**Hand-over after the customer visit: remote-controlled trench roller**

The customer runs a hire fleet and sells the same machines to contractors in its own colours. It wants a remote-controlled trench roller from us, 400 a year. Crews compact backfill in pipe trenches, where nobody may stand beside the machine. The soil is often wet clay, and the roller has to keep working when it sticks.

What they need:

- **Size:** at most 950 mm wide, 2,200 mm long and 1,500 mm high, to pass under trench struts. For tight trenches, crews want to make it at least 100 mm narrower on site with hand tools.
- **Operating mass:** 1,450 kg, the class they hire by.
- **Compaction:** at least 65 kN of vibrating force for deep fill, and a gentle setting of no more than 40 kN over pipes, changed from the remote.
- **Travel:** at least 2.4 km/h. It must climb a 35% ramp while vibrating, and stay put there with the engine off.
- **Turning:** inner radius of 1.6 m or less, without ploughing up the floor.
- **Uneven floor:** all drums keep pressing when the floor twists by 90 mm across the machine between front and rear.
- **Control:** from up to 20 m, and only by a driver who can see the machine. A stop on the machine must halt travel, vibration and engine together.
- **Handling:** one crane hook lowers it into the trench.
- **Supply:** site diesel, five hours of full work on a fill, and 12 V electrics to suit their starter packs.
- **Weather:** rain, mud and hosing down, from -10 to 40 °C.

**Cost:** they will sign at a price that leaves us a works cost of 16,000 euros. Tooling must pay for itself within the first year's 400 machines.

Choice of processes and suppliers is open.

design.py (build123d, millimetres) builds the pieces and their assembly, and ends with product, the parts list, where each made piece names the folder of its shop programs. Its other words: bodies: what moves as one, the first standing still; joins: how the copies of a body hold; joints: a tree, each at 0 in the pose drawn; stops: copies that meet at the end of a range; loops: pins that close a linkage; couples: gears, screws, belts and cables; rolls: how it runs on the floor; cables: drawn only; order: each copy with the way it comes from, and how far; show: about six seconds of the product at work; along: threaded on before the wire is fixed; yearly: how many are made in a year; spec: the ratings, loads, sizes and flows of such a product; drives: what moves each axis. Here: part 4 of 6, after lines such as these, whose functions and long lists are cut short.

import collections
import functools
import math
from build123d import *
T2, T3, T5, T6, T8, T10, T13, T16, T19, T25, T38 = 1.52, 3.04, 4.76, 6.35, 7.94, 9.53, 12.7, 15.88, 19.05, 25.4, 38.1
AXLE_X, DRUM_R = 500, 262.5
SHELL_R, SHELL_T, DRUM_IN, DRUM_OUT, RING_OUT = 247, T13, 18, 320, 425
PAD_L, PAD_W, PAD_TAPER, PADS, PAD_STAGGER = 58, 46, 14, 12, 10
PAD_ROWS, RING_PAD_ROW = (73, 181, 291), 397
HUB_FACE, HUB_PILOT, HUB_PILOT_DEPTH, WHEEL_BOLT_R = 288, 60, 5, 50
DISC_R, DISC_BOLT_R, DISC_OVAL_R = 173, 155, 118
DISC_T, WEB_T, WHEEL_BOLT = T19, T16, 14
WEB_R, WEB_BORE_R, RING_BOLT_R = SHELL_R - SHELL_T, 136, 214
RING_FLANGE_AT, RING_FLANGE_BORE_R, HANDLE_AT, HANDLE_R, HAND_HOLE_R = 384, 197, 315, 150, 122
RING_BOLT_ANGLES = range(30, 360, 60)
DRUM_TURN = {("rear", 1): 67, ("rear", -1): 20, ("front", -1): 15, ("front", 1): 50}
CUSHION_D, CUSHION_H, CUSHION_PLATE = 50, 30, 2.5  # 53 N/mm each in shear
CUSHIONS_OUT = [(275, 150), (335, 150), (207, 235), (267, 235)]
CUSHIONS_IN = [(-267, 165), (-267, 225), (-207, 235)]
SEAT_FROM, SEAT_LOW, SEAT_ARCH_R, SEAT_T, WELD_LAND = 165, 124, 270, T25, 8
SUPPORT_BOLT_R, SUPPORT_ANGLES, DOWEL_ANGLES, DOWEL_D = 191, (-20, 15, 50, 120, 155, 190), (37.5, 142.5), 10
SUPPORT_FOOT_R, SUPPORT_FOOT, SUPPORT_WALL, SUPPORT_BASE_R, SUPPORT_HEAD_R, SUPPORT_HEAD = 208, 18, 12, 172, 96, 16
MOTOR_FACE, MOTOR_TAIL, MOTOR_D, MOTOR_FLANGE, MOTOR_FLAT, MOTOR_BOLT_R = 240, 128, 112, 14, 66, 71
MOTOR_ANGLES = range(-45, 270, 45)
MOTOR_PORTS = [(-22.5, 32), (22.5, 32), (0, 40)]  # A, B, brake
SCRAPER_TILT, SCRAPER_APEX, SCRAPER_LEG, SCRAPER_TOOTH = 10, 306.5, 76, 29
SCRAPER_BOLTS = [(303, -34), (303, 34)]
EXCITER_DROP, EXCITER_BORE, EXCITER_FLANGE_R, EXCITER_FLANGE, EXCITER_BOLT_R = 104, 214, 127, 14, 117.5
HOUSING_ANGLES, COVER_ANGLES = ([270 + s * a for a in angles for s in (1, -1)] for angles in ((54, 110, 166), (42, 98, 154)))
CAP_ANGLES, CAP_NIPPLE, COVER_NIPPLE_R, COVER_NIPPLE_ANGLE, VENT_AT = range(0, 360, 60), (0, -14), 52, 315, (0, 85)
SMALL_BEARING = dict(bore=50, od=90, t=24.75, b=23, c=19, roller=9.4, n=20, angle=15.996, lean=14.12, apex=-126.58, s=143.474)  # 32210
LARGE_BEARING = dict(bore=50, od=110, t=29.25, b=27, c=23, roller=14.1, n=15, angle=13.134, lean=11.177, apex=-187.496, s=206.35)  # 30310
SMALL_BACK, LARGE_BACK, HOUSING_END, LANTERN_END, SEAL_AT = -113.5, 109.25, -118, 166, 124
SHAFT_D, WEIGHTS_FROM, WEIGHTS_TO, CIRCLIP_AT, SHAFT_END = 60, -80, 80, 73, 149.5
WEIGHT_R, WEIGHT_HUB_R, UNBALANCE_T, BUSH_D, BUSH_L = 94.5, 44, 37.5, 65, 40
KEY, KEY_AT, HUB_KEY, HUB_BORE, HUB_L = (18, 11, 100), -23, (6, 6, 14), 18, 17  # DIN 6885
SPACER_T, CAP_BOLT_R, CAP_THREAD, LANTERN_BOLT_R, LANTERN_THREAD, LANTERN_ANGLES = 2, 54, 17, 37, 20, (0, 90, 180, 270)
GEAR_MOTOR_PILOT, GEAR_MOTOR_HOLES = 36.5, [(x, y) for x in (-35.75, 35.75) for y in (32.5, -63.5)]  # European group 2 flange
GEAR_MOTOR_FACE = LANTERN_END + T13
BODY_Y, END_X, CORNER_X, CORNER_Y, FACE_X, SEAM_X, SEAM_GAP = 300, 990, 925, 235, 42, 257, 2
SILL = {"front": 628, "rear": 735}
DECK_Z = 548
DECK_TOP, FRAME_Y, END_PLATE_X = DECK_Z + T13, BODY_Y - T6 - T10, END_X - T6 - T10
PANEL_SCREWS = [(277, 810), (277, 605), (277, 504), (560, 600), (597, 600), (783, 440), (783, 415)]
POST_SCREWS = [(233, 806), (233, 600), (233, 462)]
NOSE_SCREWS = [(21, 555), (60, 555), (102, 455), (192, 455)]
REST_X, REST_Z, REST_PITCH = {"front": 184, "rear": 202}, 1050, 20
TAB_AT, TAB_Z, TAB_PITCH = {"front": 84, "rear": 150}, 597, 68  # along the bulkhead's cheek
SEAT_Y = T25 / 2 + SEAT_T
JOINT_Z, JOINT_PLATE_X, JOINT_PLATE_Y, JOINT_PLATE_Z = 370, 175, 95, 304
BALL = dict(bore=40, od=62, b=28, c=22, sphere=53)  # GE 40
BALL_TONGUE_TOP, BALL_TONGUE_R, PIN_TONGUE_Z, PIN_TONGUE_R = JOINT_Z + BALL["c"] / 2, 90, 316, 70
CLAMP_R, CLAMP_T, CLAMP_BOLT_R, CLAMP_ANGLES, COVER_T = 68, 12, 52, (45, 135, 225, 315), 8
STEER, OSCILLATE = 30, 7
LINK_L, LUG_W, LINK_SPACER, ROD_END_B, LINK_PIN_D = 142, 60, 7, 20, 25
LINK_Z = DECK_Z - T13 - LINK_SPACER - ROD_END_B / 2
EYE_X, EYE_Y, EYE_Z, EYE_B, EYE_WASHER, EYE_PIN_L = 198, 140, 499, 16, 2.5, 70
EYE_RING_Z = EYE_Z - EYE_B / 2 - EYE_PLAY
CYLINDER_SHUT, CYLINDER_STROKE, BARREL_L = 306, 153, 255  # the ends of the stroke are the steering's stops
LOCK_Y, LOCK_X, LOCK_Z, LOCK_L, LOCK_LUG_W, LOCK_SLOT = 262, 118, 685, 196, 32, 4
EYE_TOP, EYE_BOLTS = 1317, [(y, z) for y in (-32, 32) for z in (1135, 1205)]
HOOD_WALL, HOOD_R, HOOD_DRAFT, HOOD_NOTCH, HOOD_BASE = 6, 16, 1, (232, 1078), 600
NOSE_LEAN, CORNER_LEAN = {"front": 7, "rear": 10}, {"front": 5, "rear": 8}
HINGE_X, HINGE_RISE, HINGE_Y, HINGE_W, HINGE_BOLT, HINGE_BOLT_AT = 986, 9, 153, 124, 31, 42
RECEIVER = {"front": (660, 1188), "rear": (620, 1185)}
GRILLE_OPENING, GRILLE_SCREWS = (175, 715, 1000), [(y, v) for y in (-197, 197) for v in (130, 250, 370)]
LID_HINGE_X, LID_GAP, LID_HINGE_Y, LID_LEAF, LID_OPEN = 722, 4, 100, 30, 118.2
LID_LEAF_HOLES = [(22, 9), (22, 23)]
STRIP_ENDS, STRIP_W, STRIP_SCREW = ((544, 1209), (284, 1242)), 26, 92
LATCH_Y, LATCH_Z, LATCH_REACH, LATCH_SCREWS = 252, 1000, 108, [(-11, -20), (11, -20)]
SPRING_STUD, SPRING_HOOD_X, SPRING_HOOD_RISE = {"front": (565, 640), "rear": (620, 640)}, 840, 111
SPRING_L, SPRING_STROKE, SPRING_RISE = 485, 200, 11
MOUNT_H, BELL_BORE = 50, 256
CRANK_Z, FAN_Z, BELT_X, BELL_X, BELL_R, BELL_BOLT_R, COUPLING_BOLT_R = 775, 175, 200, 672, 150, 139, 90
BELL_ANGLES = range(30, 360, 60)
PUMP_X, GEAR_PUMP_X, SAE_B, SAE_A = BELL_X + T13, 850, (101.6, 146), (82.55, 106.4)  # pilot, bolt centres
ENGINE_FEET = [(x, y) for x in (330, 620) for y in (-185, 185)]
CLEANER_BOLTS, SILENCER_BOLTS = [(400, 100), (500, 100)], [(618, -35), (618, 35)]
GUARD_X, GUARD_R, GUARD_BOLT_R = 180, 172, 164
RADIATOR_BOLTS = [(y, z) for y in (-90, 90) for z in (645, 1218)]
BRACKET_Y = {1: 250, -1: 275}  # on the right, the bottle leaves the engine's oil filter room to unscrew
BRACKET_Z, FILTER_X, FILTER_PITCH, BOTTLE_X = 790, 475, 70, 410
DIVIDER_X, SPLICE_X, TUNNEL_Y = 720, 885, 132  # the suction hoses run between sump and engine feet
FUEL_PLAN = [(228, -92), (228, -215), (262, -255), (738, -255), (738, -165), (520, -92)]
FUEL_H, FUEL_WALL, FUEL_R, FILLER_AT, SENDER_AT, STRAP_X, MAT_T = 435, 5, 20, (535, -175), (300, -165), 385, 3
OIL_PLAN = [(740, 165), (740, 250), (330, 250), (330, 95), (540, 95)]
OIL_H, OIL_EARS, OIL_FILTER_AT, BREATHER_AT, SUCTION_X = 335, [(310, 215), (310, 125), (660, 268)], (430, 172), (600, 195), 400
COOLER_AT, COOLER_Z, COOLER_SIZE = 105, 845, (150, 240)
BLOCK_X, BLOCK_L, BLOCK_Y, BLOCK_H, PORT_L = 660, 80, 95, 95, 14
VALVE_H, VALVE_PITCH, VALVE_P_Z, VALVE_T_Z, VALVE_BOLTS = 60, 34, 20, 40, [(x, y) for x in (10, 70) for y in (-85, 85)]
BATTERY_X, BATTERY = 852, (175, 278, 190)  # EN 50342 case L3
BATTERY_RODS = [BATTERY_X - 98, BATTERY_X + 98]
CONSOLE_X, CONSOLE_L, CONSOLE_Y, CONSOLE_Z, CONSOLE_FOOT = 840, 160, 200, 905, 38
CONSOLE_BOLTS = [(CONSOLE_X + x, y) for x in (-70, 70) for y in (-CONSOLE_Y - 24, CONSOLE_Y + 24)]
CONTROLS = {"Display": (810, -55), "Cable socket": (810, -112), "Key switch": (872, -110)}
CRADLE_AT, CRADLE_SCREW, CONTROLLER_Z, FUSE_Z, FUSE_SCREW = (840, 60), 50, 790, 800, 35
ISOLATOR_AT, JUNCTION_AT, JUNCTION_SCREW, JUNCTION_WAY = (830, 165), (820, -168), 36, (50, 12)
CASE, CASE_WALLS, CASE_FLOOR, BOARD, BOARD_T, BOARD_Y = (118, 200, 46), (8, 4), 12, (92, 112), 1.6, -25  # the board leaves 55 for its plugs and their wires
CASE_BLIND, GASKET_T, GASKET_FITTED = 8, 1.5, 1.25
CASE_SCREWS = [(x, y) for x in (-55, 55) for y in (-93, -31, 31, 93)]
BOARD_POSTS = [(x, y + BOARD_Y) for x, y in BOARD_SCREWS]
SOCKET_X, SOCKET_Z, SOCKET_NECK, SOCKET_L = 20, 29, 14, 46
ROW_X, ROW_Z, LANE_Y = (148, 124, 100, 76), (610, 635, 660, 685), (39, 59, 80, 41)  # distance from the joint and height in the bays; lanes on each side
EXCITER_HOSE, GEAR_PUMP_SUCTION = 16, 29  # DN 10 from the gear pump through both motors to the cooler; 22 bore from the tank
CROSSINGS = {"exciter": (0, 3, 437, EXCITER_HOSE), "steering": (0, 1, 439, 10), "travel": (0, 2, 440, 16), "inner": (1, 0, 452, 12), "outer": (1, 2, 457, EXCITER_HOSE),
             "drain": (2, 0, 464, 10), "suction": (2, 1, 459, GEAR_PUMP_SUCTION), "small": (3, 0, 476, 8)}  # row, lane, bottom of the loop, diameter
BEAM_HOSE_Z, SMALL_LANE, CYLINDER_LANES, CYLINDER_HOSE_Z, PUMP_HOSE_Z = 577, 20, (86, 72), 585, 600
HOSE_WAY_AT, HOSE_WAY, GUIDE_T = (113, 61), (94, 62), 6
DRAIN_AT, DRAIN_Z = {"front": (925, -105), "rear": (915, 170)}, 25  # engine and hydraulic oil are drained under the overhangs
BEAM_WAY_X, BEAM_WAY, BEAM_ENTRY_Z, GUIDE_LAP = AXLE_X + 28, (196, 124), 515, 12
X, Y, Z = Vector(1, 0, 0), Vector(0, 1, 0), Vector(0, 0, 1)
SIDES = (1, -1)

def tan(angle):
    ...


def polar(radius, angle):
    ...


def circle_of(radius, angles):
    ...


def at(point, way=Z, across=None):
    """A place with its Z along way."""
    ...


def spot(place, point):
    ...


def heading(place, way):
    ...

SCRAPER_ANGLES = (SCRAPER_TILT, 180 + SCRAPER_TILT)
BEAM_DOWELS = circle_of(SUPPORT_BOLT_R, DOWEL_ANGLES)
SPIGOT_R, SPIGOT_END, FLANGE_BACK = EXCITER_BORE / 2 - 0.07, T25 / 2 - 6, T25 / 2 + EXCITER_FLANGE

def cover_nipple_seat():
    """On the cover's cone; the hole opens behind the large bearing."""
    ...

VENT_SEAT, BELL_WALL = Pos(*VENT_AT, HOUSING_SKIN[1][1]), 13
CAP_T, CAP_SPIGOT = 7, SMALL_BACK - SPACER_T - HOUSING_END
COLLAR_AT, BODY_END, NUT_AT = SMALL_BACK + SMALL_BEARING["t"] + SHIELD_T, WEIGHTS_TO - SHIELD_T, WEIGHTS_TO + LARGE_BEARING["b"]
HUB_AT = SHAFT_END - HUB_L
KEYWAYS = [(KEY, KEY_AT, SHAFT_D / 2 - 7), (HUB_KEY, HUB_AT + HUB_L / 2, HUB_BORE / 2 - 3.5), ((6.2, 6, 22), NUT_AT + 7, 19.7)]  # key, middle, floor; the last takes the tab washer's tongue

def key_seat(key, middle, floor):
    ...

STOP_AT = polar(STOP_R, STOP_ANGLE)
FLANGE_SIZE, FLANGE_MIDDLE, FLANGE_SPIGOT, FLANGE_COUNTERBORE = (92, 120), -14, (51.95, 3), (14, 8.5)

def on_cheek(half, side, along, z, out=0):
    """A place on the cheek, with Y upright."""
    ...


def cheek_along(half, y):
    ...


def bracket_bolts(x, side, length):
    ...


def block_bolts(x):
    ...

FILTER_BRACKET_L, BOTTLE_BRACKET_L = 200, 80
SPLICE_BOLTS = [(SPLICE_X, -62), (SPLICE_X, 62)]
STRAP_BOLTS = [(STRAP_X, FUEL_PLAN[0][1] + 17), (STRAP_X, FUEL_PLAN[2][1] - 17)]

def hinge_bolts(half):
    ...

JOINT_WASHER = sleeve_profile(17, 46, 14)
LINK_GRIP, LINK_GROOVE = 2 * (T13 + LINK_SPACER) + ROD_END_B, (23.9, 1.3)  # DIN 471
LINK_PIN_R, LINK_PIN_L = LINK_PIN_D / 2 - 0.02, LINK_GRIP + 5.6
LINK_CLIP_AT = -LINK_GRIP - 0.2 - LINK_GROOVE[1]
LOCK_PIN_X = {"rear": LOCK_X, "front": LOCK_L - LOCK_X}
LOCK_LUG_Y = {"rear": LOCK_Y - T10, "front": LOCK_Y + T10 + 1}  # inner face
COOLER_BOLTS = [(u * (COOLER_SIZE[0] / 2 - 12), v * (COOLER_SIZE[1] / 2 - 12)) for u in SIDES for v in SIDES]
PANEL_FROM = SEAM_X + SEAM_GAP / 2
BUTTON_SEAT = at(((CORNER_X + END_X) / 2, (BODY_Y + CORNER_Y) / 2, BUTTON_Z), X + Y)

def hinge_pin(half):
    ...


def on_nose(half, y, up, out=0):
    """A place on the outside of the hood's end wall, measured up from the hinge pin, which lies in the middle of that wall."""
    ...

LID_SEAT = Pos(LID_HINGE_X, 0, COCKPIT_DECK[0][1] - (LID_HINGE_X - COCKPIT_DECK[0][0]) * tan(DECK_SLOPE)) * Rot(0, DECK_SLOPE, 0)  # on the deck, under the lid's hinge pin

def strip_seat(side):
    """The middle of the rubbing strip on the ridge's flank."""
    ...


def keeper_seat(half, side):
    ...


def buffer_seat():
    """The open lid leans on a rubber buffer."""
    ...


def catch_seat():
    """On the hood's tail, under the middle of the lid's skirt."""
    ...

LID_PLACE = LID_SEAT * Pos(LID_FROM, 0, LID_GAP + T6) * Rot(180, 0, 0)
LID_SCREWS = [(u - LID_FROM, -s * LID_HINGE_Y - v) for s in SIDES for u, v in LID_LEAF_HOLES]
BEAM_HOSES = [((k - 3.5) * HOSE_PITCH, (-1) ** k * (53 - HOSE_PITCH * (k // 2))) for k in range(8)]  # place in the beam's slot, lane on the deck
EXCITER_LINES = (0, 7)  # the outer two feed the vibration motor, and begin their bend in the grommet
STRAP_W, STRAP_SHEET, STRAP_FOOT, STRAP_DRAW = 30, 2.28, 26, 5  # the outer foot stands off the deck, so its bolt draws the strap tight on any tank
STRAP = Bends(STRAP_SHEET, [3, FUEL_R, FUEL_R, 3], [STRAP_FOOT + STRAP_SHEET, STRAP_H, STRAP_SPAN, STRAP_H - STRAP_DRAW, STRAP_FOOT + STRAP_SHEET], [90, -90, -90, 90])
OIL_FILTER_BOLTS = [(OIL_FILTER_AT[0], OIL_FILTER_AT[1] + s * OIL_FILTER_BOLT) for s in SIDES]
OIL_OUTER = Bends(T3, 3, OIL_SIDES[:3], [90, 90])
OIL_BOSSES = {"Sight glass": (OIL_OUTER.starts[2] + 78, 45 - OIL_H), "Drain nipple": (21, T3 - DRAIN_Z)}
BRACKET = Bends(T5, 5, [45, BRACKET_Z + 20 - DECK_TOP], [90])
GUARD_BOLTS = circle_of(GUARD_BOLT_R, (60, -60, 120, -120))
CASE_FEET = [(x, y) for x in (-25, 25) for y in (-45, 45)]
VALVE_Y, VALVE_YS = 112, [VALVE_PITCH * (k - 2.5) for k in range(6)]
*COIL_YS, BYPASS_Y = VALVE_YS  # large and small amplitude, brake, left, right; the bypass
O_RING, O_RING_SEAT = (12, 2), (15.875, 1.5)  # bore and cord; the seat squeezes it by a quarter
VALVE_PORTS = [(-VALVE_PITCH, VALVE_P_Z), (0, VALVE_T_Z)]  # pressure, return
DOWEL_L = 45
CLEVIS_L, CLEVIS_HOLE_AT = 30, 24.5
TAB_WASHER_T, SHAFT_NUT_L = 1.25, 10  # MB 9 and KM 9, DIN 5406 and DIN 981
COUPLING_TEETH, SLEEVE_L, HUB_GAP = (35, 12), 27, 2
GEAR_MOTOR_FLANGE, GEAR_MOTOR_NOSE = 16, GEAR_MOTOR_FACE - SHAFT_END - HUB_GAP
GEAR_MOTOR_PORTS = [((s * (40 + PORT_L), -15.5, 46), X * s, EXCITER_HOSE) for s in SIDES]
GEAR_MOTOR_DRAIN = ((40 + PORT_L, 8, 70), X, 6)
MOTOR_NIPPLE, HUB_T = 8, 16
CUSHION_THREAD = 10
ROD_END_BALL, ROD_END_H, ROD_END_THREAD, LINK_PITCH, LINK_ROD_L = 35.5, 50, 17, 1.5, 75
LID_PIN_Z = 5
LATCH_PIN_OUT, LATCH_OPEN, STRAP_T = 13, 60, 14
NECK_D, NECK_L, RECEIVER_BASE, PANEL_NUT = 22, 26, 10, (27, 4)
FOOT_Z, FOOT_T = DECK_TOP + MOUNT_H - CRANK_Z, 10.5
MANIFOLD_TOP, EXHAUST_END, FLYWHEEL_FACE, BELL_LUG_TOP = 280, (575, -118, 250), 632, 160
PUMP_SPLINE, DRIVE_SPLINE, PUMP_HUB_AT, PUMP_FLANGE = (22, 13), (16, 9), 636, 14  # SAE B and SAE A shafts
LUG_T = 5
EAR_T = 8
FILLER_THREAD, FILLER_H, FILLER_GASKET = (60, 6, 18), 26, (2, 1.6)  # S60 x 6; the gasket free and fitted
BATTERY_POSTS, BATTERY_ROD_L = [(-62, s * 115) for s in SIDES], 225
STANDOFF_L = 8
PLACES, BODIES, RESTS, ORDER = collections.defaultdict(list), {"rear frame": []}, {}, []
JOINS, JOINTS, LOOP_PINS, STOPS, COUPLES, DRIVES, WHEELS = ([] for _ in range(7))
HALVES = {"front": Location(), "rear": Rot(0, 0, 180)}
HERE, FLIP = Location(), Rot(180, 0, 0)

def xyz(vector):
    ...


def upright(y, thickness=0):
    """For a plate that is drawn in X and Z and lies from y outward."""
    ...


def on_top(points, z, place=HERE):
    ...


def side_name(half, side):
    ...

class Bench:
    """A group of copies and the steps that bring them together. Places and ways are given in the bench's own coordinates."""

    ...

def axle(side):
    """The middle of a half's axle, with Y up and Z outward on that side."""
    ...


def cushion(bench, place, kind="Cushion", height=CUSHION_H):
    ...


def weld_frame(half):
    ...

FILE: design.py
def build_exciter(beam, half):
    place, turning, swinging = axle(1) * Pos(0, -EXCITER_DROP, 0), f"{half} exciter", f"{half} transfer weight"
    fixed, back = beam.body, place * Rot(0, 180, 0)
    rotor = beam.aside(f"{half} rotor", place, turning)
    shaft = rotor.put("Exciter shaft")
    rotor.put("Weight key", key_seat(*KEYWAYS[0]), travel=20, press=shaft)
    weights = [rotor.put("Unbalance", Pos(0, 0, WEIGHTS_FROM + k * UNBALANCE_T), travel=240) for k in range(3)]
    pin = rotor.put("Stop pin", Pos(*STOP_AT, WEIGHTS_FROM + 3 * UNBALANCE_T), press=weights[-1])
    loose = rotor.aside(f"{half} loose weight", body=swinging)
    weight = loose.put("Transfer weight", Pos(0, 0, CIRCLIP_AT - 0.2 - (BUSH_L + T38) / 2))
    loose.put("Plain bush", Pos(0, 0, CIRCLIP_AT - 0.2 - BUSH_L), press=weight)
    rotor.take(loose, Z, 120)
    rotor.put("Circlip", Pos(0, 0, CIRCLIP_AT + 0.05), travel=80, snap=shaft)
    cups = {}
    for size, bearing, seat, way in (("Large", LARGE_BEARING, Pos(0, 0, LARGE_BACK) * FLIP, Z), ("Small", SMALL_BEARING, Pos(0, 0, SMALL_BACK), -Z)):
        rotor.put(f"{size} grease shield", seat * Pos(0, 0, bearing["t"]), way, 75)
        cone, cups[size] = rotor.step([rotor.copy(f"{size} bearing cone", seat), rotor.copy(f"{size} bearing cup", seat, fixed)], way, 75)
        JOINS.append([cone, shaft, "press"])
    rotor.put("Tab washer", Pos(0, 0, NUT_AT))
    rotor.put("Shaft nut", Pos(0, 0, NUT_AT + TAB_WASHER_T))
    drive = beam.aside(f"{half} exciter drive", place)
    cover = drive.put("Exciter cover")
    drive.put("Grease nipple", cover_nipple_seat(), travel=10)
    drive.put("Shaft seal", Pos(0, 0, SEAL_AT + 7) * FLIP, Z, press=cover)
    drive.take(rotor, -Z, 160)
    drive.put("Hub key", key_seat(*KEYWAYS[1]), -Y, 5, turning, [Z * 40], press=shaft)
    drive.put("Coupling hub", Pos(0, 0, HUB_AT), body=turning, press=shaft)
    drive.put("Coupling sleeve", Pos(0, 0, SHAFT_END - HUB_GAP), body=turning)
    drive.put("Motor flange", Pos(0, 0, LANTERN_END), travel=20)
    drive.screws("Socket screw", 8, 20, on_top(circle_of(LANTERN_BOLT_R, LANTERN_ANGLES), GEAR_MOTOR_FACE - FLANGE_COUNTERBORE[1]))
    motor = drive.aside(f"{half} vibration motor", Pos(0, 0, GEAR_MOTOR_FACE))
    case, output = motor.step([motor.copy("Vibration motor"), motor.copy("Vibration motor shaft", body=turning)])
    motor.put("Coupling hub", Pos(0, 0, HUB_L - GEAR_MOTOR_NOSE) * Rot(0, 180, 0), body=turning, press=output)
    drive.take(motor, Z, 40)
    drive.screws("Socket screw", 8, 25, on_top(GEAR_MOTOR_HOLES, GEAR_MOTOR_FACE + GEAR_MOTOR_FLANGE))
    beam.take(drive, Y, 140)
    beam.screws("Socket screw", 10, 35, on_top(circle_of(EXCITER_BOLT_R, COVER_ANGLES), FLANGE_BACK, place))
    housing = beam.put("Exciter housing", back, travel=120)
    JOINS.extend([[cups["Large"], cover, "press"], [cups["Small"], housing, "press"]])
    beam.screws("Socket screw", 10, 35, on_top(circle_of(EXCITER_BOLT_R, HOUSING_ANGLES), FLANGE_BACK, back))
    beam.put("Spacer ring", back * Pos(0, 0, -SMALL_BACK), travel=10)
    beam.put("Bearing cover", back * Pos(0, 0, -HOUSING_END), travel=10)
    beam.screws("Hex bolt", 8, 20, on_top(circle_of(CAP_BOLT_R, CAP_ANGLES), CAP_T - HOUSING_END, back))
    # The bearings are packed with lithium complex EP 2 grease, 100 g the small and 300 g the large one, and each is topped up at its nipple,
    # through the drum's openings. Spent grease leaves past the shields into the weights' room, which breathes through the vent.
    beam.put("Grease nipple", back * Pos(*CAP_NIPPLE, CAP_T - HOUSING_END), travel=10)
    beam.put("Relief vent", back * VENT_SEAT, travel=10)
    drive.joint(turning, "hinge", fixed, (0, 0, 0), Z)
    drive.joint(swinging, "hinge", turning, (0, 0, CIRCLIP_AT - BUSH_L / 2), Z, range=[-180, 0], holds_by="load")
    STOPS.extend({"joint": swinging, "at": angle, "between": [weight, pin]} for angle in (-180, 0))
    # The two motors lie in series and share the 220 bar, so either gives its peak with the other at its rated torque; lifting the weights from rest takes 5.7 N m
    DRIVES.append({"joint": turning, "by": [case, output], "rated": 9.8, "peak": 19, "speed": 14400})


def build_beam(frame, half):
    beam = frame.aside(f"{half} beam")
    plate = beam.put("Centre beam", axle(-1) * Pos(0, 0, -T25 / 2))
    for s in SIDES:
        for piece in ("Inner cushion seat", "Outer cushion seat"):
            beam.put(piece, Pos(AXLE_X, 0, DRUM_R) * upright(s * T25 / 2, SEAT_T), Y * s, 30, weld=plate)
    for x, y in BEAM_DOWELS:
        beam.put("Dowel", axle(-1) * Pos(x, y, -DOWEL_L / 2), press=plate)
    build_exciter(beam, half)
    for s in SIDES:
        drum = f"{half} {side_name(half, s)} drum"
        beam.put("Motor support", axle(s) * Pos(0, 0, T25 / 2), travel=260)
        beam.screws("Hex bolt", 12, 40, on_top(circle_of(SUPPORT_BOLT_R, SUPPORT_ANGLES), T25 / 2 + SUPPORT_FOOT, axle(s)))
        motor = beam.step([beam.copy("Travel motor", axle(s)), beam.copy("Travel motor hub", axle(s) * Rot(0, 0, DRUM_TURN[half, s]), drum)], Y * s, 130)
        beam.screws("Socket screw", 10, 30, on_top(circle_of(MOTOR_BOLT_R, MOTOR_ANGLES), MOTOR_FACE + MOTOR_FLANGE, axle(s)))
        JOINTS.append({"name": drum, "type": "hinge", "on": beam.body, "moves": drum, "at": xyz(spot(beam.place * axle(s), (0, 0, MOTOR_FACE))), "axis": [0, 1, 0]})
        DRIVES.append({"joint": drum, "by": motor, "rated": 420, "peak": 900, "speed": 168, "brake": True})
    seats = [(s, at((AXLE_X + x, s * SEAT_Y, DRUM_R + z), Y * s)) for s in SIDES for x, z in CUSHIONS_OUT + CUSHIONS_IN]
    beam.screws("Stud", 10, 25, [seat * Pos(0, 0, CUSHION_THREAD - 0.5) for _, seat in seats])
    for _, seat in seats:
        cushion(beam, seat)
    frame.take(beam, -Z, 260)
    frame.screws("Hex bolt", 10, 22, [seat * Pos(0, 0, CUSHION_H + T13) for _, seat in seats])


def weld_pads(bench, shell, row, turn):
    """They are laid on from four sides."""
    pads = []
    for quarter in range(4):
        angles = [turn + 360 / PADS * (PADS // 4 * quarter + k) for k in range(PADS // 4)]
        pads += bench.step([bench.copy("Pad", Rot(0, 0, a) * at((SHELL_R, 0, row), X, Y)) for a in angles], polar(1, angles[1]) + (0,), 30)
    JOINS.extend([pad, shell, "weld"] for pad in pads)
    return pads


def build_drum(frame, half, side):
    body, place = f"{half} {side_name(half, side)} drum", axle(side) * Rot(0, 0, DRUM_TURN[half, side])
    drum, ring = frame.aside(body + " weldment", place, body), frame.aside(body + " ring", place, body)
    shell = drum.put("Drum shell", Pos(0, 0, DRUM_IN))
    drum.put("Drum web", Pos(0, 0, HUB_FACE - WEB_T), weld=shell)
    pads = [pad for k, row in enumerate(PAD_ROWS) for pad in weld_pads(drum, shell, row, k * PAD_STAGGER)]
    drum.put("Drive disc", Pos(0, 0, HUB_FACE))
    drum.screws("Hex bolt", 12, 35, on_top(circle_of(DISC_BOLT_R, range(0, 360, 36)), HUB_FACE + DISC_T))
    frame.take(drum, Y * side, 320)
    frame.screws("Flange bolt", WHEEL_BOLT, 35, on_top(circle_of(WHEEL_BOLT_R, range(0, 360, 72)), HUB_FACE + DISC_T, place), body)
    shell = ring.put("Ring shell", Pos(0, 0, DRUM_OUT))
    flange = ring.put("Ring flange", Pos(0, 0, RING_FLANGE_AT), weld=shell)
    JOINS.extend([spacer, flange, "weld"] for spacer in ring.step([ring.copy("Ring spacer", seat) for seat in on_top(circle_of(RING_BOLT_R, RING_BOLT_ANGLES), HUB_FACE)], -Z, 70))
    WHEELS.append([body, *pads, *weld_pads(ring, shell, RING_PAD_ROW, 0)])
    frame.take(ring, Y * side, 30)
    frame.screws("Hex bolt", 12, 120, on_top(circle_of(RING_BOLT_R, RING_BOLT_ANGLES), RING_FLANGE_AT + T10, place), body)


def fit_scrapers(frame, half):
    reach = SCRAPER_LEG * math.sqrt(0.5)
    for k, angle in enumerate(SCRAPER_ANGLES):
        for s in SIDES:
            place = axle(s) * Rot(0, 0, angle if s < 0 else 180 - angle)
            scraper = frame.aside(f"{half} {side_name(half, s)} scraper {k + 1}", place)
            foot = scraper.put("Scraper foot", Pos(0, 0, T25 / 2))
            scraper.put("Scraper blade", at((SCRAPER_APEX - reach, reach, 0), -X - Y, X - Y), Z, weld=foot)
            frame.take(scraper, heading(place, X), 60)
        frame.bolts("Flange bolt", 12, 60, on_top(SCRAPER_BOLTS, T25 / 2 + T10, axle(-1) * Rot(0, 0, angle)), T25 + 2 * T10)


ENGINE = Pos(0, 0, CRANK_Z)


def along_crank(x):
    return at((x, 0, 0), X, Y)


def bracket_place(x, side):
    return at((x, side * (BRACKET_Y[side] - BRACKET.legs[0]), DECK_TOP), Z, Y * side)


def vessel_place(x, side):
    return at((x, side * (BRACKET_Y[side] - T5), BRACKET_Z), -Y * side, X * side)


def fit_engine(frame):
    for place in on_top(ENGINE_FEET, DECK_TOP):
        cushion(frame, place, "Engine mount", MOUNT_H)
    frame.screws("Hex bolt", 10, 22, [place * FLIP for place in on_top(ENGINE_FEET, DECK_Z)])
    for piece, x, bolts, top, length in (("Front flow divider", DIVIDER_X, block_bolts(DIVIDER_X), EAR_T, 20), ("Splice box", SPLICE_X, SPLICE_BOLTS, LUG_T, 16)):
        frame.put(piece, Pos(x, 0, DECK_TOP))
        frame.screws("Hex bolt", 8, length, on_top(bolts, DECK_TOP + top))
    power = frame.aside("power unit", ENGINE)
    engine, crank, fan, belt, *_ = power.step([power.copy("Engine"), power.copy("Crankshaft", body="crankshaft"), power.copy("Fan", Pos(0, 0, FAN_Z), "fan"),
                                               power.copy("Fan belt"), power.copy("Alternator"), power.copy("Starter")])
    power.put("Flywheel flange", along_crank(FLYWHEEL_FACE), body="crankshaft")
    power.screws("Socket screw", 8, 25, on_top(circle_of(COUPLING_BOLT_R, BELL_ANGLES), 10, along_crank(FLYWHEEL_FACE)), "crankshaft")
    power.put("Pump plate", along_crank(PUMP_X) * FLIP, X, 20)
    power.screws("Socket screw", 10, 30, on_top(circle_of(BELL_BOLT_R, BELL_ANGLES), T13, along_crank(BELL_X)))
    pumps = power.aside("pumps")
    pumps.step([pumps.copy("Travel pump"), pumps.copy("Travel pump shaft", along_crank(0), "crankshaft")])
    pumps.put("Pump hub", along_crank(PUMP_HUB_AT), -X, 40, "crankshaft")
    pumps.step([pumps.copy("Gear pump"), pumps.copy("Gear pump shaft", along_crank(0), "crankshaft")], X, 40)
    pumps.screws("Socket screw", 10, 30, on_top(circle_of(SAE_A[1] / 2, (90, 270)), 12, along_crank(GEAR_PUMP_X)))
    power.take(pumps, X, 60)
    power.screws("Hex bolt", 12, 30, on_top(circle_of(SAE_B[1] / 2, (0, 180)), PUMP_FLANGE, along_crank(PUMP_X)))
    frame.take(power, Z, 250)
    frame.screws("Hex bolt", 10, 20, on_top(ENGINE_FEET, FOOT_Z + FOOT_T, ENGINE))
    for bracket, x, side, length, vessels in (("Filter bracket", FILTER_X, 1, FILTER_BRACKET_L, {"Water separator": -FILTER_PITCH, "Lift pump": 0, "Fuel filter": FILTER_PITCH}),
                                              ("Bottle bracket", BOTTLE_X, -1, BOTTLE_BRACKET_L, {"Expansion bottle": 0})):
        frame.put(bracket, bracket_place(x, side), travel=250)
        frame.screws("Hex bolt", 8, 16, on_top(bracket_bolts(x, side, length), DECK_TOP + T5))
        for vessel, shift in vessels.items():
            frame.put(vessel, vessel_place(x + shift, side), Z, 160)
        frame.screws("Hex bolt", 8, 16, [vessel_place(x + shift, side) * Pos(0, 0, -T5) * FLIP for shift in vessels.values()])
    for piece, bolts, z, travel in (("Air cleaner", CLEANER_BOLTS, MANIFOLD_TOP, 60), ("Silencer", SILENCER_BOLTS, BELL_LUG_TOP, 160)):
        frame.put(piece, ENGINE, travel=travel)
        frame.screws("Hex bolt", 8, 16, on_top(bolts, z + LUG_T, ENGINE))
    power.joint("crankshaft", "hinge", frame.body, (415, 0, 0), X)
    power.joint("fan", "hinge", frame.body, (250, 0, FAN_Z), X)
    COUPLES.append({"follows": "fan", "drive": "crankshaft", "between": [fan, crank], "belt": belt})
    DRIVES.append({"joint": "crankshaft", "by": [engine, crank], "rated": 58, "peak": 68.4, "speed": 14400})


VALVE_PLACE, TANK_PLACE, BATTERY_PLACE = Pos(BLOCK_X, 0, DECK_TOP + BLOCK_H), Pos(0, 0, DECK_TOP + MAT_T), Pos(BATTERY_X, 0, DECK_TOP)
OIL_TOP = DECK_TOP + T3 + OIL_H + T3 + T13
SENDER_PLACE, OIL_FILTER_PLACE = TANK_PLACE * Pos(*SENDER_AT, FUEL_H), Pos(*OIL_FILTER_AT, OIL_TOP)
OIL_WALL_PLACE, SUCTION_PLACE = at((*OIL_PLAN[0], DECK_TOP + T3), -X, Y), at((SUCTION_X, OIL_PLAN[3][1], ROW_Z[2]), -Y, -X)
BOSS_PLACES = {piece: OIL_WALL_PLACE * OIL_OUTER.place(*point) * FLIP for piece, point in OIL_BOSSES.items()}
COOLER_PLACE = on_cheek("rear", 1, COOLER_AT, COOLER_Z, -T6) * Rot(0, 180, 0)
CASE_PLACE, FUSE_PLACE = at((CONSOLE_X, -CONSOLE_Y, CONTROLLER_Z), -Y, -X), at((CONSOLE_X, CONSOLE_Y, FUSE_Z), Y, -X)
ISOLATOR_PLACE, JUNCTION_PLACE = Pos(*ISOLATOR_AT, CONSOLE_Z - T3), Pos(*JUNCTION_AT, CONSOLE_Z)
BOARD_Z = CASE_FLOOR + STANDOFF_L


def fit_valve_block(frame):
    frame.put("Rear flow divider", Pos(BLOCK_X, 0, DECK_TOP))
    frame.screws("Hex bolt", 8, 20, on_top(block_bolts(BLOCK_X), DECK_TOP + EAR_T))
    valve = frame.aside("valve", VALVE_PLACE)
    valve.put("Valve block")
    valve.several("Port plug", [at((BLOCK_L / 2, s * VALVE_Y, z), Y * s) for s in SIDES for _, z in VALVE_PORTS], 15)
    valve.several("Port fitting", [at((0, y, z), -X) for y, z in VALVE_PORTS], 15)
    valve.several("Cartridge valve", on_top([(BLOCK_L / 2, y) for y in COIL_YS], VALVE_H), VALVE_H)
    valve.put("Bypass valve", Pos(BLOCK_L / 2, BYPASS_Y, VALVE_H), travel=VALVE_H)
    valve.several("O-ring", [Pos(BLOCK_L / 2, y, O_RING_SEAT[1] / 2) * FLIP for y in VALVE_YS], 10)
    frame.take(valve)
    frame.screws("Socket screw", 8, 75, on_top(VALVE_BOLTS, VALVE_H, VALVE_PLACE))


def fit_tanks(frame):
    frame.put("Tank mat", Pos(0, 0, DECK_TOP), glue="Rear deck-1")
    fuel = frame.aside("fuel", TANK_PLACE)
    tank = fuel.put("Fuel tank")
    fuel.put("Fuel sender", Pos(*SENDER_AT, FUEL_H), travel=FUEL_H, snap=tank)
    fuel.put("Filler neck", Pos(*FILLER_AT, FUEL_H), travel=20, weld=tank)
    seat = Pos(*FILLER_AT, FUEL_H + FILLER_H + FILLER_GASKET[1])
    fuel.step([fuel.copy("Filler cap", seat), fuel.copy("Filler gasket", seat)], Z, 30)
    frame.take(fuel, Z, 280)
    frame.put("Tank strap", at((STRAP_X, FUEL_PLAN[0][1] + STRAP.legs[0], DECK_TOP), Z, -Y), travel=FUEL_H + 10)
    for bolt, length, lift in zip(STRAP_BOLTS, (14, 20), (0, STRAP_DRAW)):
        frame.screws("Hex bolt", 8, length, on_top([bolt], DECK_TOP + lift + STRAP_SHEET))
    oil = frame.aside("oil tank")
    floor = oil.put("Oil tank floor", Pos(0, 0, DECK_TOP))
    outer = oil.put("Oil tank outer wall", OIL_WALL_PLACE, Z, weld=floor)
    inner = oil.put("Oil tank inner wall", at((OIL_PLAN[3][0] + T3, OIL_PLAN[3][1], DECK_TOP + T3), Y, X), -Y, weld=[floor, outer])
    oil.put("Suction elbow", SUCTION_PLACE, travel=15, weld=inner)
    top = oil.put("Oil tank top", Pos(0, 0, OIL_TOP - T13 - T3), weld=[outer, inner])
    oil.put("Oil tank flange", Pos(0, 0, OIL_TOP - T13), weld=top)
    for place in BOSS_PLACES.values():
        oil.put("Tank boss", place, travel=15, weld=outer)
    for piece, place in BOSS_PLACES.items():
        oil.put(piece, place * Pos(0, 0, T13), travel=15)
    oil.put("Oil filter", OIL_FILTER_PLACE, travel=240)
    oil.screws("Hex bolt", 8, 20, on_top(OIL_FILTER_BOLTS, OIL_TOP + 10))
    oil.put("Breather", Pos(*BREATHER_AT, OIL_TOP), travel=20)
    frame.take(oil, Z, 280)
    frame.screws("Hex bolt", 8, 16, on_top(OIL_EARS, DECK_TOP + T3))

def fit_electrics(frame):
    rods = [(x, 0) for x in BATTERY_RODS]
    frame.put("Battery", BATTERY_PLACE, travel=200)
    frame.screws("Stud", 8, BATTERY_ROD_L, on_top(rods, DECK_Z + BATTERY_ROD_L))
    frame.put("Battery clamp", BATTERY_PLACE * Pos(0, 0, BATTERY[2]))
    frame.nuts(8, on_top(rods, DECK_TOP + BATTERY[2] + T6))
    controller = frame.aside("controller", CASE_PLACE)
    controller.put("Controller case")
    sockets = [at((s * SOCKET_X, CASE[1] / 2, SOCKET_Z), Y, X) for s in SIDES]
    controller.several("Controller socket", sockets, 20)
    controller.several("Panel nut", [place * Pos(0, 0, -CASE_WALLS[1]) * FLIP for place in sockets], 15, then=[Z * 50])
    controller.several("Standoff", on_top(BOARD_POSTS, CASE_FLOOR), 45)
    controller.put("Controller board", Pos(0, BOARD_Y, BOARD_Z), travel=30)
    controller.screws("Socket screw", 3, 6, on_top(BOARD_POSTS, BOARD_Z + BOARD_T))
    controller.put("Lid gasket", Pos(0, 0, CASE[2]))
    controller.put("Controller lid", Pos(0, 0, CASE[2] + GASKET_FITTED))
    controller.screws("Button screw", 4, 16, on_top(CASE_SCREWS, CASE[2] + GASKET_FITTED + T5))
    console = frame.aside("cockpit")
    console.put("Console", at((CONSOLE_X, -CONSOLE_Y - CONSOLE_FOOT, DECK_TOP), Z, Y))
    console.take(controller, -Y)
    console.screws("Socket screw", 4, 10, [place * FLIP for place in on_top(CASE_FEET, -T3, CASE_PLACE)])
    console.put("Fuse box", FUSE_PLACE)
    console.screws("Hex bolt", 6, 12, [FUSE_PLACE * Pos(s * FUSE_SCREW, 0, -T3) * FLIP for s in SIDES])
    console.put("Junction box", JUNCTION_PLACE)
    console.screws("Hex bolt", 6, 12, [JUNCTION_PLACE * Pos(s * JUNCTION_SCREW, 0, -T3) * FLIP for s in SIDES])
    for piece, (x, y) in CONTROLS.items():
        console.put(piece, Pos(x, y, CONSOLE_Z), travel=30)
    console.several("Panel nut", [place * FLIP for place in on_top(CONTROLS.values(), CONSOLE_Z - T3)], 30)
    cradle = console.put("Cradle", Pos(*CRADLE_AT, CONSOLE_Z))
    console.screws("Hex bolt", 6, 12, [Pos(CRADLE_AT[0], CRADLE_AT[1] + s * CRADLE_SCREW, CONSOLE_Z - T3) * FLIP for s in SIDES])
    console.put("Battery isolator", ISOLATOR_PLACE, -Z, 42)
    console.put("Panel nut", Pos(*ISOLATOR_AT, CONSOLE_Z))
    console.put("Transmitter", Pos(*CRADLE_AT, CONSOLE_Z + 10), rests=cradle)
    frame.take(console, Z, 250)
    frame.screws("Hex bolt", 8, 16, on_top(CONSOLE_BOLTS, DECK_TOP + T3))


def latch_place(half, side):
    return on_cheek(half, side, cheek_along(half, LATCH_Y), LATCH_Z)


def on_side(side, points):
    return [at((x, side * BODY_Y, z), Y * side) for x, z in points]


def fit_lock(wall, bulkhead, half):
    """The bar that locks the joint for lifting stands upright on the left"""
    side = -1 if half == "rear" else 1
    heights = (LOCK_Z, LOCK_Z + LOCK_L) if half == "rear" else (LOCK_Z,)
    for z in heights:
        wall.put(f"{half.title()} lock lug", at((LOCK_PIN_X[half], side * (LOCK_LUG_Y[half] + T10), z), -Y * side, X), -X, 30, weld=bulkhead)
    if half == "rear":
        pivot, seat = (at((LOCK_X, -LOCK_Y - T10, z), -Y, -Z) for z in heights)
        wall.put("Lock bar", at((LOCK_X, -LOCK_Y, LOCK_Z), -Y, Z), travel=20)
        wall.put("Lock nut M12", pivot * Pos(0, 0, -2 * T10) * FLIP, -X, 30)
        wall.screws("Hex bolt", 12, 35, [pivot])
        pin = wall.put("Clevis pin", seat, travel=CLEVIS_L + 2)
        wall.put("Spring clip", seat * Pos(0, 0, -CLEVIS_HOLE_AT), Z, 30, clamp=pin)


def fit_bulkhead(frame, half):
    wall = frame.aside(f"{half} wall")
    bulkhead = wall.put(f"{half.title()} bulkhead", at((SEAM_X - SEAM_GAP / 2, -BODY_Y, 0), Y, -X))
    fit_lock(wall, bulkhead, half)
    for s in SIDES:
        RESTS[half] = wall.put("Hood rest", Pos(REST_X[half], 0, REST_Z) * upright(s * FRAME_Y, T10), -Y * s, 20)
        wall.screws("Button screw", 6, 16, on_side(s, [(REST_X[half] + way * REST_PITCH / 2, REST_Z) for way in SIDES]))
    if half == "front":
        wall.put("Radiator", way=X)
        wall.screws("Button screw", 8, 20, [at((FACE_X, y, z), -X) for y, z in RADIATOR_BOLTS])
    else:
        wall.put("Lifting eye", Plane.YZ.offset(FACE_X - T16).location, -X)
        wall.bolts("Hex bolt", 12, 40, [at((FACE_X - T16, y, z), -X) for y, z in EYE_BOLTS], T16 + T6)
        wall.put("Oil cooler", COOLER_PLACE)
        wall.screws("Button screw", 8, 16, [place * FLIP for place in on_top(COOLER_BOLTS, -T6, COOLER_PLACE)])
    frame.take(wall, -X, 240)
    if half == "front":
        fan = at((GUARD_X, 0, CRANK_Z + FAN_Z), X, Y)
        for s in SIDES:
            frame.put("Fan guard", fan * Rot(0, 0, 90 - 90 * s), Y * s, 20, then=[Z * 450])
        frame.screws("Hex bolt", 6, 12, on_top(GUARD_BOLTS, T2, fan))
    for s in SIDES:
        frame.screws("Button screw", 10, 16, on_side(s, POST_SCREWS) + [on_cheek(half, s, TAB_AT[half] + way * TAB_PITCH / 2, TAB_Z) for way in SIDES])


def fit_panels(frame, half):
    for s in SIDES:
        frame.put(f"{half.title()} {side_name(half, s)} panel", at((PANEL_FROM, s * BODY_Y, 0), -Y * s, X), Y * s, 320)
        frame.screws("Button screw", 10, 16, on_side(s, PANEL_SCREWS) + [at((END_X, s * y, z), X) for y, z in NOSE_SCREWS])
    if half == "rear":
        frame.put("Stop button", BUTTON_SEAT, travel=30)
        frame.several("Panel nut", [BUTTON_SEAT * Pos(0, 0, -T6) * FLIP], 25, then=[Z * 300])


def build_half(half):
    frame = weld_frame(half)
    for place in (Pos(0, 0, DECK_TOP), Pos(0, 0, DECK_TOP + GUIDE_T) * Rot(180, 0, 0)):
        frame.put("Hose guide", place, Z, glue=f"{half.title()} deck-1")
    frame.put("Beam grommet", Pos(AXLE_X, 0, DECK_Z - GUIDE_T), -Z, glue=f"{half.title()} deck-1")
    frame.several("Shoulder screw", on_top([(EYE_X, s * EYE_Y) for s in SIDES], EYE_RING_Z + EYE_PIN_L), 100)
    drain = Pos(*DRAIN_AT[half], DECK_TOP)
    frame.put("Drain elbow", drain)
    frame.put("Panel nut", drain * Pos(0, 0, -T13) * FLIP, travel=20)
    frame.put("Drain plug", drain * Pos(0, 0, -NECK_L) * FLIP, travel=15)
    if half == "front":
        fit_engine(frame)
    else:
        fit_valve_block(frame)
        fit_tanks(frame)
        fit_electrics(frame)
    build_beam(frame, half)
    fit_bulkhead(frame, half)
    for s in SIDES:
        build_drum(frame, half, s)
    fit_scrapers(frame, half)
    fit_panels(frame, half)
    return frame


def cylinder_place(side):
    """The barrel's eye on the front frame, with X toward the rod's eye."""
    return at((EYE_X, side * EYE_Y, EYE_Z), Z, -X)


def join_halves(front_half):
    front, rear, top = "front frame", "rear frame", BALL_TONGUE_TOP + CLAMP_T
    line = Bench("line", HERE, rear, ORDER)
    centre = Pos(0, 0, JOINT_Z)
    race, *_ = line.step([line.copy("Ball race", centre), line.copy("Ball liner", centre, "upper cup"), line.copy("Ball liner", centre * FLIP, "lower cup"), line.copy("Joint ball", centre, front)], Z, 35)
    JOINS.append([race, "Ball tongue-1", "press"])
    front_half.put("Joint spacer", Pos(0, 0, PIN_TONGUE_Z + T25), travel=20)
    line.take(front_half, -Z, 2, [X * 250])
    line.put("Joint pin", Pos(0, 0, PIN_TONGUE_Z), -Z, 80, front, press="Pin tongue-1")
    line.put("Joint washer", Pos(0, 0, JOINT_Z + BALL["b"] / 2), travel=20, body=front)
    line.screws("Hex bolt", 16, 35, [Pos(0, 0, JOINT_Z + BALL["b"] / 2 + JOINT_WASHER[4][1])], front, [Y * 400])
    line.put("Clamp ring", Pos(0, 0, BALL_TONGUE_TOP), travel=30, then=[Y * 400])
    line.put("Joint cover", Pos(0, 0, top), travel=30, then=[Y * 400])
    for x, y in circle_of(CLAMP_BOLT_R, CLAMP_ANGLES):
        line.screws("Socket screw", 16, 45, [Pos(x, y, top + COVER_T)], then=[Y * math.copysign(400, y)])
    # The spherical bearing turns about all three axes, and the link above it holds the halves in pitch. The link's rear eye lies on the rear frame's upright,
    # so the front half steers about that and oscillates about its own length; as the link swings aside, it pitches the front half by 0.44 degrees.
    turns = [("steering", rear, "upper cup", Z, STEER), ("pitch", "upper cup", "lower cup", Y, 0.5), ("oscillation", "lower cup", front, X, OSCILLATE)]
    JOINTS[:0] = [{"name": name, "type": "hinge", "on": on, "moves": moves, "at": xyz(centre.position), "axis": xyz(axis), "range": [-reach, reach]} for name, on, moves, axis, reach in turns]
    JOINTS[0]["after"] = {"oscillation": 0}
    link = line.aside("link", Pos(0, 0, LINK_Z), "pendulum link")
    link.put("Link rod", at(((LINK_L + LINK_ROD_L) / 2, 0, 0), X))
    for eye, body in ((HERE, rear), (Pos(LINK_L, 0, 0) * Rot(0, 0, 180), front)):
        link.put("Jam nut", eye * at((ROD_END_H + 8, 0, 0), -X, Y))
        link.step([link.copy("Rod end", eye), link.copy("Rod end ball", eye, body)], heading(eye, -X), 30)
        for face in (eye, eye * FLIP):
            link.put("Link spacer", face * Pos(0, 0, ROD_END_B / 2), travel=10, body=body)
    line.take(link, Y, 140, [-Z * 150, Y * 400])
    for x, body, above in ((0, rear, [Y * 400]), (LINK_L, front, [Z * 5, -Y * 230, Z * 700])):
        aside, head = [Vector(-x, 100, 0), Y * 300], Pos(x, 0, LINK_Z + LINK_GRIP / 2)
        pin = line.put("Link pin", head, Z, LINK_PIN_L + T13 + 8, body, above)
        line.put("Link circlip", head * Pos(0, 0, LINK_CLIP_AT + 0.05), -Z, 10, body, aside, snap=pin)
    line.joint("pendulum link", "ball", rear, (0, 0, LINK_Z), X, range={"turn": [-10, 10], "tilt": [-40, 40], "lean": [-40, 40]})
    LOOP_PINS.append({"between": ["pendulum link", front], "at": [LINK_L, 0, LINK_Z], "type": "ball"})
    for s in SIDES:
        barrel, piston, base = f"{side_name('front', s)} cylinder", f"{side_name('front', s)} piston", cylinder_place(s)
        eyes = [(Pos(EYE_X, s * EYE_Y, EYE_Z), front), (Pos(-EYE_X, s * EYE_Y, EYE_Z), rear)]
        below = [-Z * 120, Y * (400 * s)]
        unit = line.step([line.copy("Cylinder barrel", base, barrel), line.copy("Cylinder rod", base * Pos(2 * EYE_X, 0, 0), piston), *[line.copy("Cylinder ball", *eye) for eye in eyes]], -Z, 60, [Y * (40 * s), *below])
        for eye, body in eyes:
            shoulder = eye * Pos(0, 0, EYE_RING_Z - EYE_Z) * FLIP
            line.put("Eye ring", shoulder, travel=35, body=body, then=below)
            line.nuts(16, [shoulder * Pos(0, 0, EYE_WASHER)], body, below)
        line.joint(barrel, "ball", front, base.position, -X, range={"turn": [-10, 10], "tilt": [-20, 20], "lean": [-20, 20]})
        line.joint(piston, "slide", barrel, spot(base, (BARREL_L, 0, 0)), -X, range=[CYLINDER_SHUT - 2 * EYE_X, CYLINDER_SHUT + CYLINDER_STROKE - 2 * EYE_X])
        LOOP_PINS.append({"between": [piston, rear], "at": [-EYE_X, s * EYE_Y, EYE_Z], "type": "ball"})
    # One cylinder pushes with 8.4 kN and the other pulls with 5.1 kN at the 67 bar relief, on arms of 84 to 187
    DRIVES.append({"joint": "steering", "by": unit[:2], "rated": 1650, "peak": 1890, "speed": 15})


def hood_swing(half, low, high):
    """How far the hood opens before its gas springs are fully out."""
    a, b = (Vector(p.X, 0, p.Z) - hinge_pin(half) for p in (low, high))
    return round(math.degrees(math.acos((a.length ** 2 + b.length ** 2 - SPRING_L ** 2) / (2 * a.length * b.length))) - a.get_angle(b), 2)


def fit_lid(hood):
    leaves = []
    for s in SIDES:
        seat = LID_SEAT * Pos(0, s * LID_HINGE_Y, 0)
        leaves += hood.step([hood.copy("Lid hinge deck leaf", seat), hood.copy("Lid hinge lid leaf", seat, "cockpit lid")], heading(seat, Z), 20)
        hood.screws("Button screw", 4, 10, [seat * Pos(u, -v, -HOOD_WALL) * FLIP for u, v in LID_LEAF_HOLES])
    hood.put("Lid magnet", catch_seat(), travel=20)
    hood.put("Panel nut", catch_seat() * Pos(0, 0, -HOOD_WALL) * FLIP, travel=15)
    buffer = hood.put("Lid buffer", buffer_seat(), travel=20)
    hood.nuts(6, [buffer_seat() * Pos(0, 0, -HOOD_WALL) * FLIP])
    flap = hood.aside("lid", body="cockpit lid")
    lid = flap.put("Cockpit lid", LID_PLACE)
    flap.put("Lid striker", catch_seat() * Pos(0, 0, LID_GAP) * FLIP, travel=20)
    flap.put("Lid knob", catch_seat() * Pos(0, 0, LID_GAP + T6), travel=15)
    hood.take(flap, X + Z, 60)
    hood.screws("Button screw", 4, 10, [place * FLIP for place in on_top(LID_SCREWS, 0, LID_PLACE)], "cockpit lid")
    hood.joint("cockpit lid", "hinge", hood.body, spot(LID_SEAT, (0, 0, LID_PIN_Z)), -Y, range=[0, LID_OPEN], holds_by=leaves[:2])
    STOPS.extend([{"joint": "cockpit lid", "at": 0, "between": [lid, leaves[0]]}, {"joint": "cockpit lid", "at": LID_OPEN, "between": [lid, buffer]}])


def fit_hood(half):
    frame = Bench("line", HALVES[half], f"{half} frame", ORDER)
    hood = frame.aside(f"{half} hood group", body=f"{half} hood")
    shell = hood.put(f"{half.title()} hood")
    if half == "front":
        hood.put("Grille", on_nose(half, 0, 0))
        hood.bolts("Button screw", 6, 20, [on_nose(half, y, up, T3) for y, up in GRILLE_SCREWS], HOOD_WALL + T3)
    else:
        fit_lid(hood)
        hood.several("Hinge backing", [on_nose(half, s * HINGE_Y, HINGE_BOLT_AT) for s in SIDES], 20)
        for s in SIDES:
            hood.put("Ridge strip", strip_seat(s)[0], travel=20)
            hood.bolts("Button screw", 6, 20, [strip_seat(s)[0] * Pos(way * STRIP_SCREW, 0, T3) for way in SIDES], HOOD_WALL + T3)
    seat = Pos(RECEIVER[half][0], 0, RECEIVER[half][1])
    hood.step([hood.copy("Receiver", seat), hood.copy("Receiver dome", seat)], Z, 30)
    hood.several("Panel nut", [seat * Pos(0, 0, -HOOD_WALL) * FLIP], 25)
    latches = [f"{half} {side_name(half, s)} latch" for s in SIDES]
    for s in SIDES:
        pin = Pos(hinge_pin(half) + Y * (s * HINGE_Y))
        hood.step([hood.copy("Hinge frame leaf", pin, frame.body), hood.copy("Hinge hood leaf", pin * Rot(0, -NOSE_LEAN[half], 0))], -X, 30)
        hood.screws("Button screw", 8, 20, [on_nose(half, s * HINGE_Y + way * HINGE_BOLT, HINGE_BOLT_AT, T3) for way in SIDES])
    keepers = hood.several("Latch keeper", [keeper_seat(half, s) for s in SIDES], 20)
    hood.nuts(6, [keeper_seat(half, s) * Pos(0, 0, -HOOD_WALL) * FLIP for s in SIDES])
    springs = []
    for s in SIDES:
        name = f"{half} {side_name(half, s)} spring"
        foot = at((SPRING_STUD[half][0], s * FRAME_Y, SPRING_STUD[half][1]), -Y * s, X)
        pad = at((SPRING_HOOD_X, s * (BODY_Y - SPRING_HOOD_RISE * tan(HOOD_DRAFT)), SILL[half] + SPRING_HOOD_RISE), -Y * s - Z * tan(HOOD_DRAFT), X) * Pos(0, 0, HOOD_WALL)
        low, high = spot(foot, (0, 0, SPRING_RISE)), spot(pad, (0, 0, T8 + SPRING_RISE))
        way = Vector(high.X - low.X, 0, high.Z - low.Z)
        unit = frame.step([frame.copy("Ball stud", foot), frame.copy("Gas spring rod", at(low, -Y * s, way), name + " rod"),
                           frame.copy("Gas spring tube", at(low + way, -Y * s, way), name), frame.copy("Ball stud", pad * Pos(0, 0, T8), hood.body)], -Y * s, 9)
        JOINS.append([frame.put("Stud plate", pad, heading(pad, -Z), 9, hood.body), shell, "glue"])
        springs.append((name, low, low + way, unit))
    frame.take(hood, Z, 620)
    for s in SIDES:
        frame.screws("Button screw", 8, 25, [at((END_X, s * y, z), X) for y, z in hinge_bolts(half)])
    swing = hood_swing(half, *springs[0][1:3])
    hood.joint(hood.body, "hinge", frame.body, hinge_pin(half), Y, range=[0, swing], after={latch: LATCH_OPEN for latch in latches}, holds_by=springs[0][3][1:3])
    STOPS.extend([{"joint": hood.body, "at": 0, "between": [shell, RESTS[half]]},
                  {"joint": hood.body, "at": swing, "between": springs[0][3][1:3]}])
    for name, low, high, unit in springs:
        frame.joint(name + " rod", "hinge", frame.body, low, Y)
        frame.joint(name, "slide", name + " rod", high, (high - low).normalized(), range=[0, SPRING_L - (high - low).length])
        LOOP_PINS.append({"between": [name, hood.body], "at": xyz(spot(frame.place, high)), "axis": [0, 1, 0]})
    for s, latch, keeper in zip(SIDES, latches, keepers):
        place = latch_place(half, s)
        _, strap = frame.step([frame.copy("Latch base", place), frame.copy("Latch strap", place, latch)], heading(place, Z), 30)
        frame.screws("Button screw", 6, 12, on_top(LATCH_SCREWS, 5, place))
        frame.joint(latch, "hinge", frame.body, spot(place, (0, 0, LATCH_PIN_OUT)), heading(place, X), range=[0, LATCH_OPEN], holds_by=[strap, keeper])


build_half("rear")
join_halves(build_half("front"))
fit_hood("front")
fit_hood("rear")


# ---------------------------------------------------------------- hoses and cables

CABLES = []


def on(body, points, place=HERE):
    """Points of a cable on a body, in the coordinates of that body's half."""
    return [(body, spot(HALVES["rear" if body.startswith("rear") else "front"] * place, point)) for point in points]


def front(*points, place=HERE):
    return on("front frame", points, place)


def rear(*points, place=HERE):
    return on("rear frame", points, place)


def cable(d, points, finish="black rubber"):
    """Straight runs, with every corner rounded to three diameters."""
    ways = [(b - a).normalized() for (_, a), (_, b) in zip(points, points[1:])]
    through = [(*points[0], ways[0])]
    for (body, corner), before, after in zip(points[1:], ways, ways[1:]):
        reach = (3 * d + 0.5) * tan(before.get_angle(after) / 2)
        through += [(body, corner - before * reach, before), (body, corner + after * reach, after)] if reach > 0.5 else [(body, corner, before)]
    CABLES.append({"d": d, "finish": finish, "through": [[body, xyz(point), xyz(way)] for body, point, way in [*through, (*points[-1], ways[-1])]]})


def across_joint(name, side, behind, ahead, d=None, rise=0, finish="black rubber"):
    """It hangs in its loop on that side of the steering axis."""
    row, lane, low, size = CROSSINGS[name]
    x, y, high = ROW_X[row], side * LANE_Y[lane], ROW_Z[row] + rise
    cable(d or size, behind + rear((x, -y, high), (x, -y, low)) + front((x, y, low), (x, y, high)) + ahead, finish)


def port(place, entry, out=0):
    return spot(place, Vector(entry[0]) + entry[1] * out)


def lay_beam_hoses(half):
    body, end = f"{half} frame", (DIVIDER_X if half == "front" else BLOCK_X) - PORT_L
    motor = axle(1) * Pos(0, -EXCITER_DROP, GEAR_MOTOR_FACE)
    for k, (x, lane) in enumerate(BEAM_HOSES):
        side, brake = 1 if k in (0, 2, 3, 5, 7) else -1, k in (3, 4)
        down = on(body, [(end, lane, BEAM_HOSE_Z), (AXLE_X + x, lane, BEAM_HOSE_Z), (AXLE_X + x, 0, BEAM_ENTRY_Z)])
        if k in EXCITER_LINES:
            s = -math.copysign(1, x)
            way = [(-x, 144, 0), (s * 58, 85, 45), (s * 86, -45, 112)]
            cable(EXCITER_HOSE, down + on(body, way, axle(1)) + on(body, [(s * 105, -15.5, -40), (s * 105, -15.5, 46), GEAR_MOTOR_PORTS[s < 0][0]], motor))
        else:
            u, v = MOTOR_PORTS[2] if brake else MOTOR_PORTS[-side * x > 0]
            cable(8 if brake else 12, down + on(body, [(-side * x, 135, 0), (u, v, 65), (u, v, MOTOR_TAIL - MOTOR_NIPPLE)], axle(side)))
    drain = Vector(GEAR_MOTOR_DRAIN[0])
    cable(6, on(body, [(end, 0, ROW_Z[0]), (AXLE_X, 0, ROW_Z[0])]) + on(body, [(0, 100, 0), (55, 45, 45), (66, -20, 110)], axle(1)) + on(body, [drain + Vector(20, 0, -88), drain + X * 20, drain], motor))
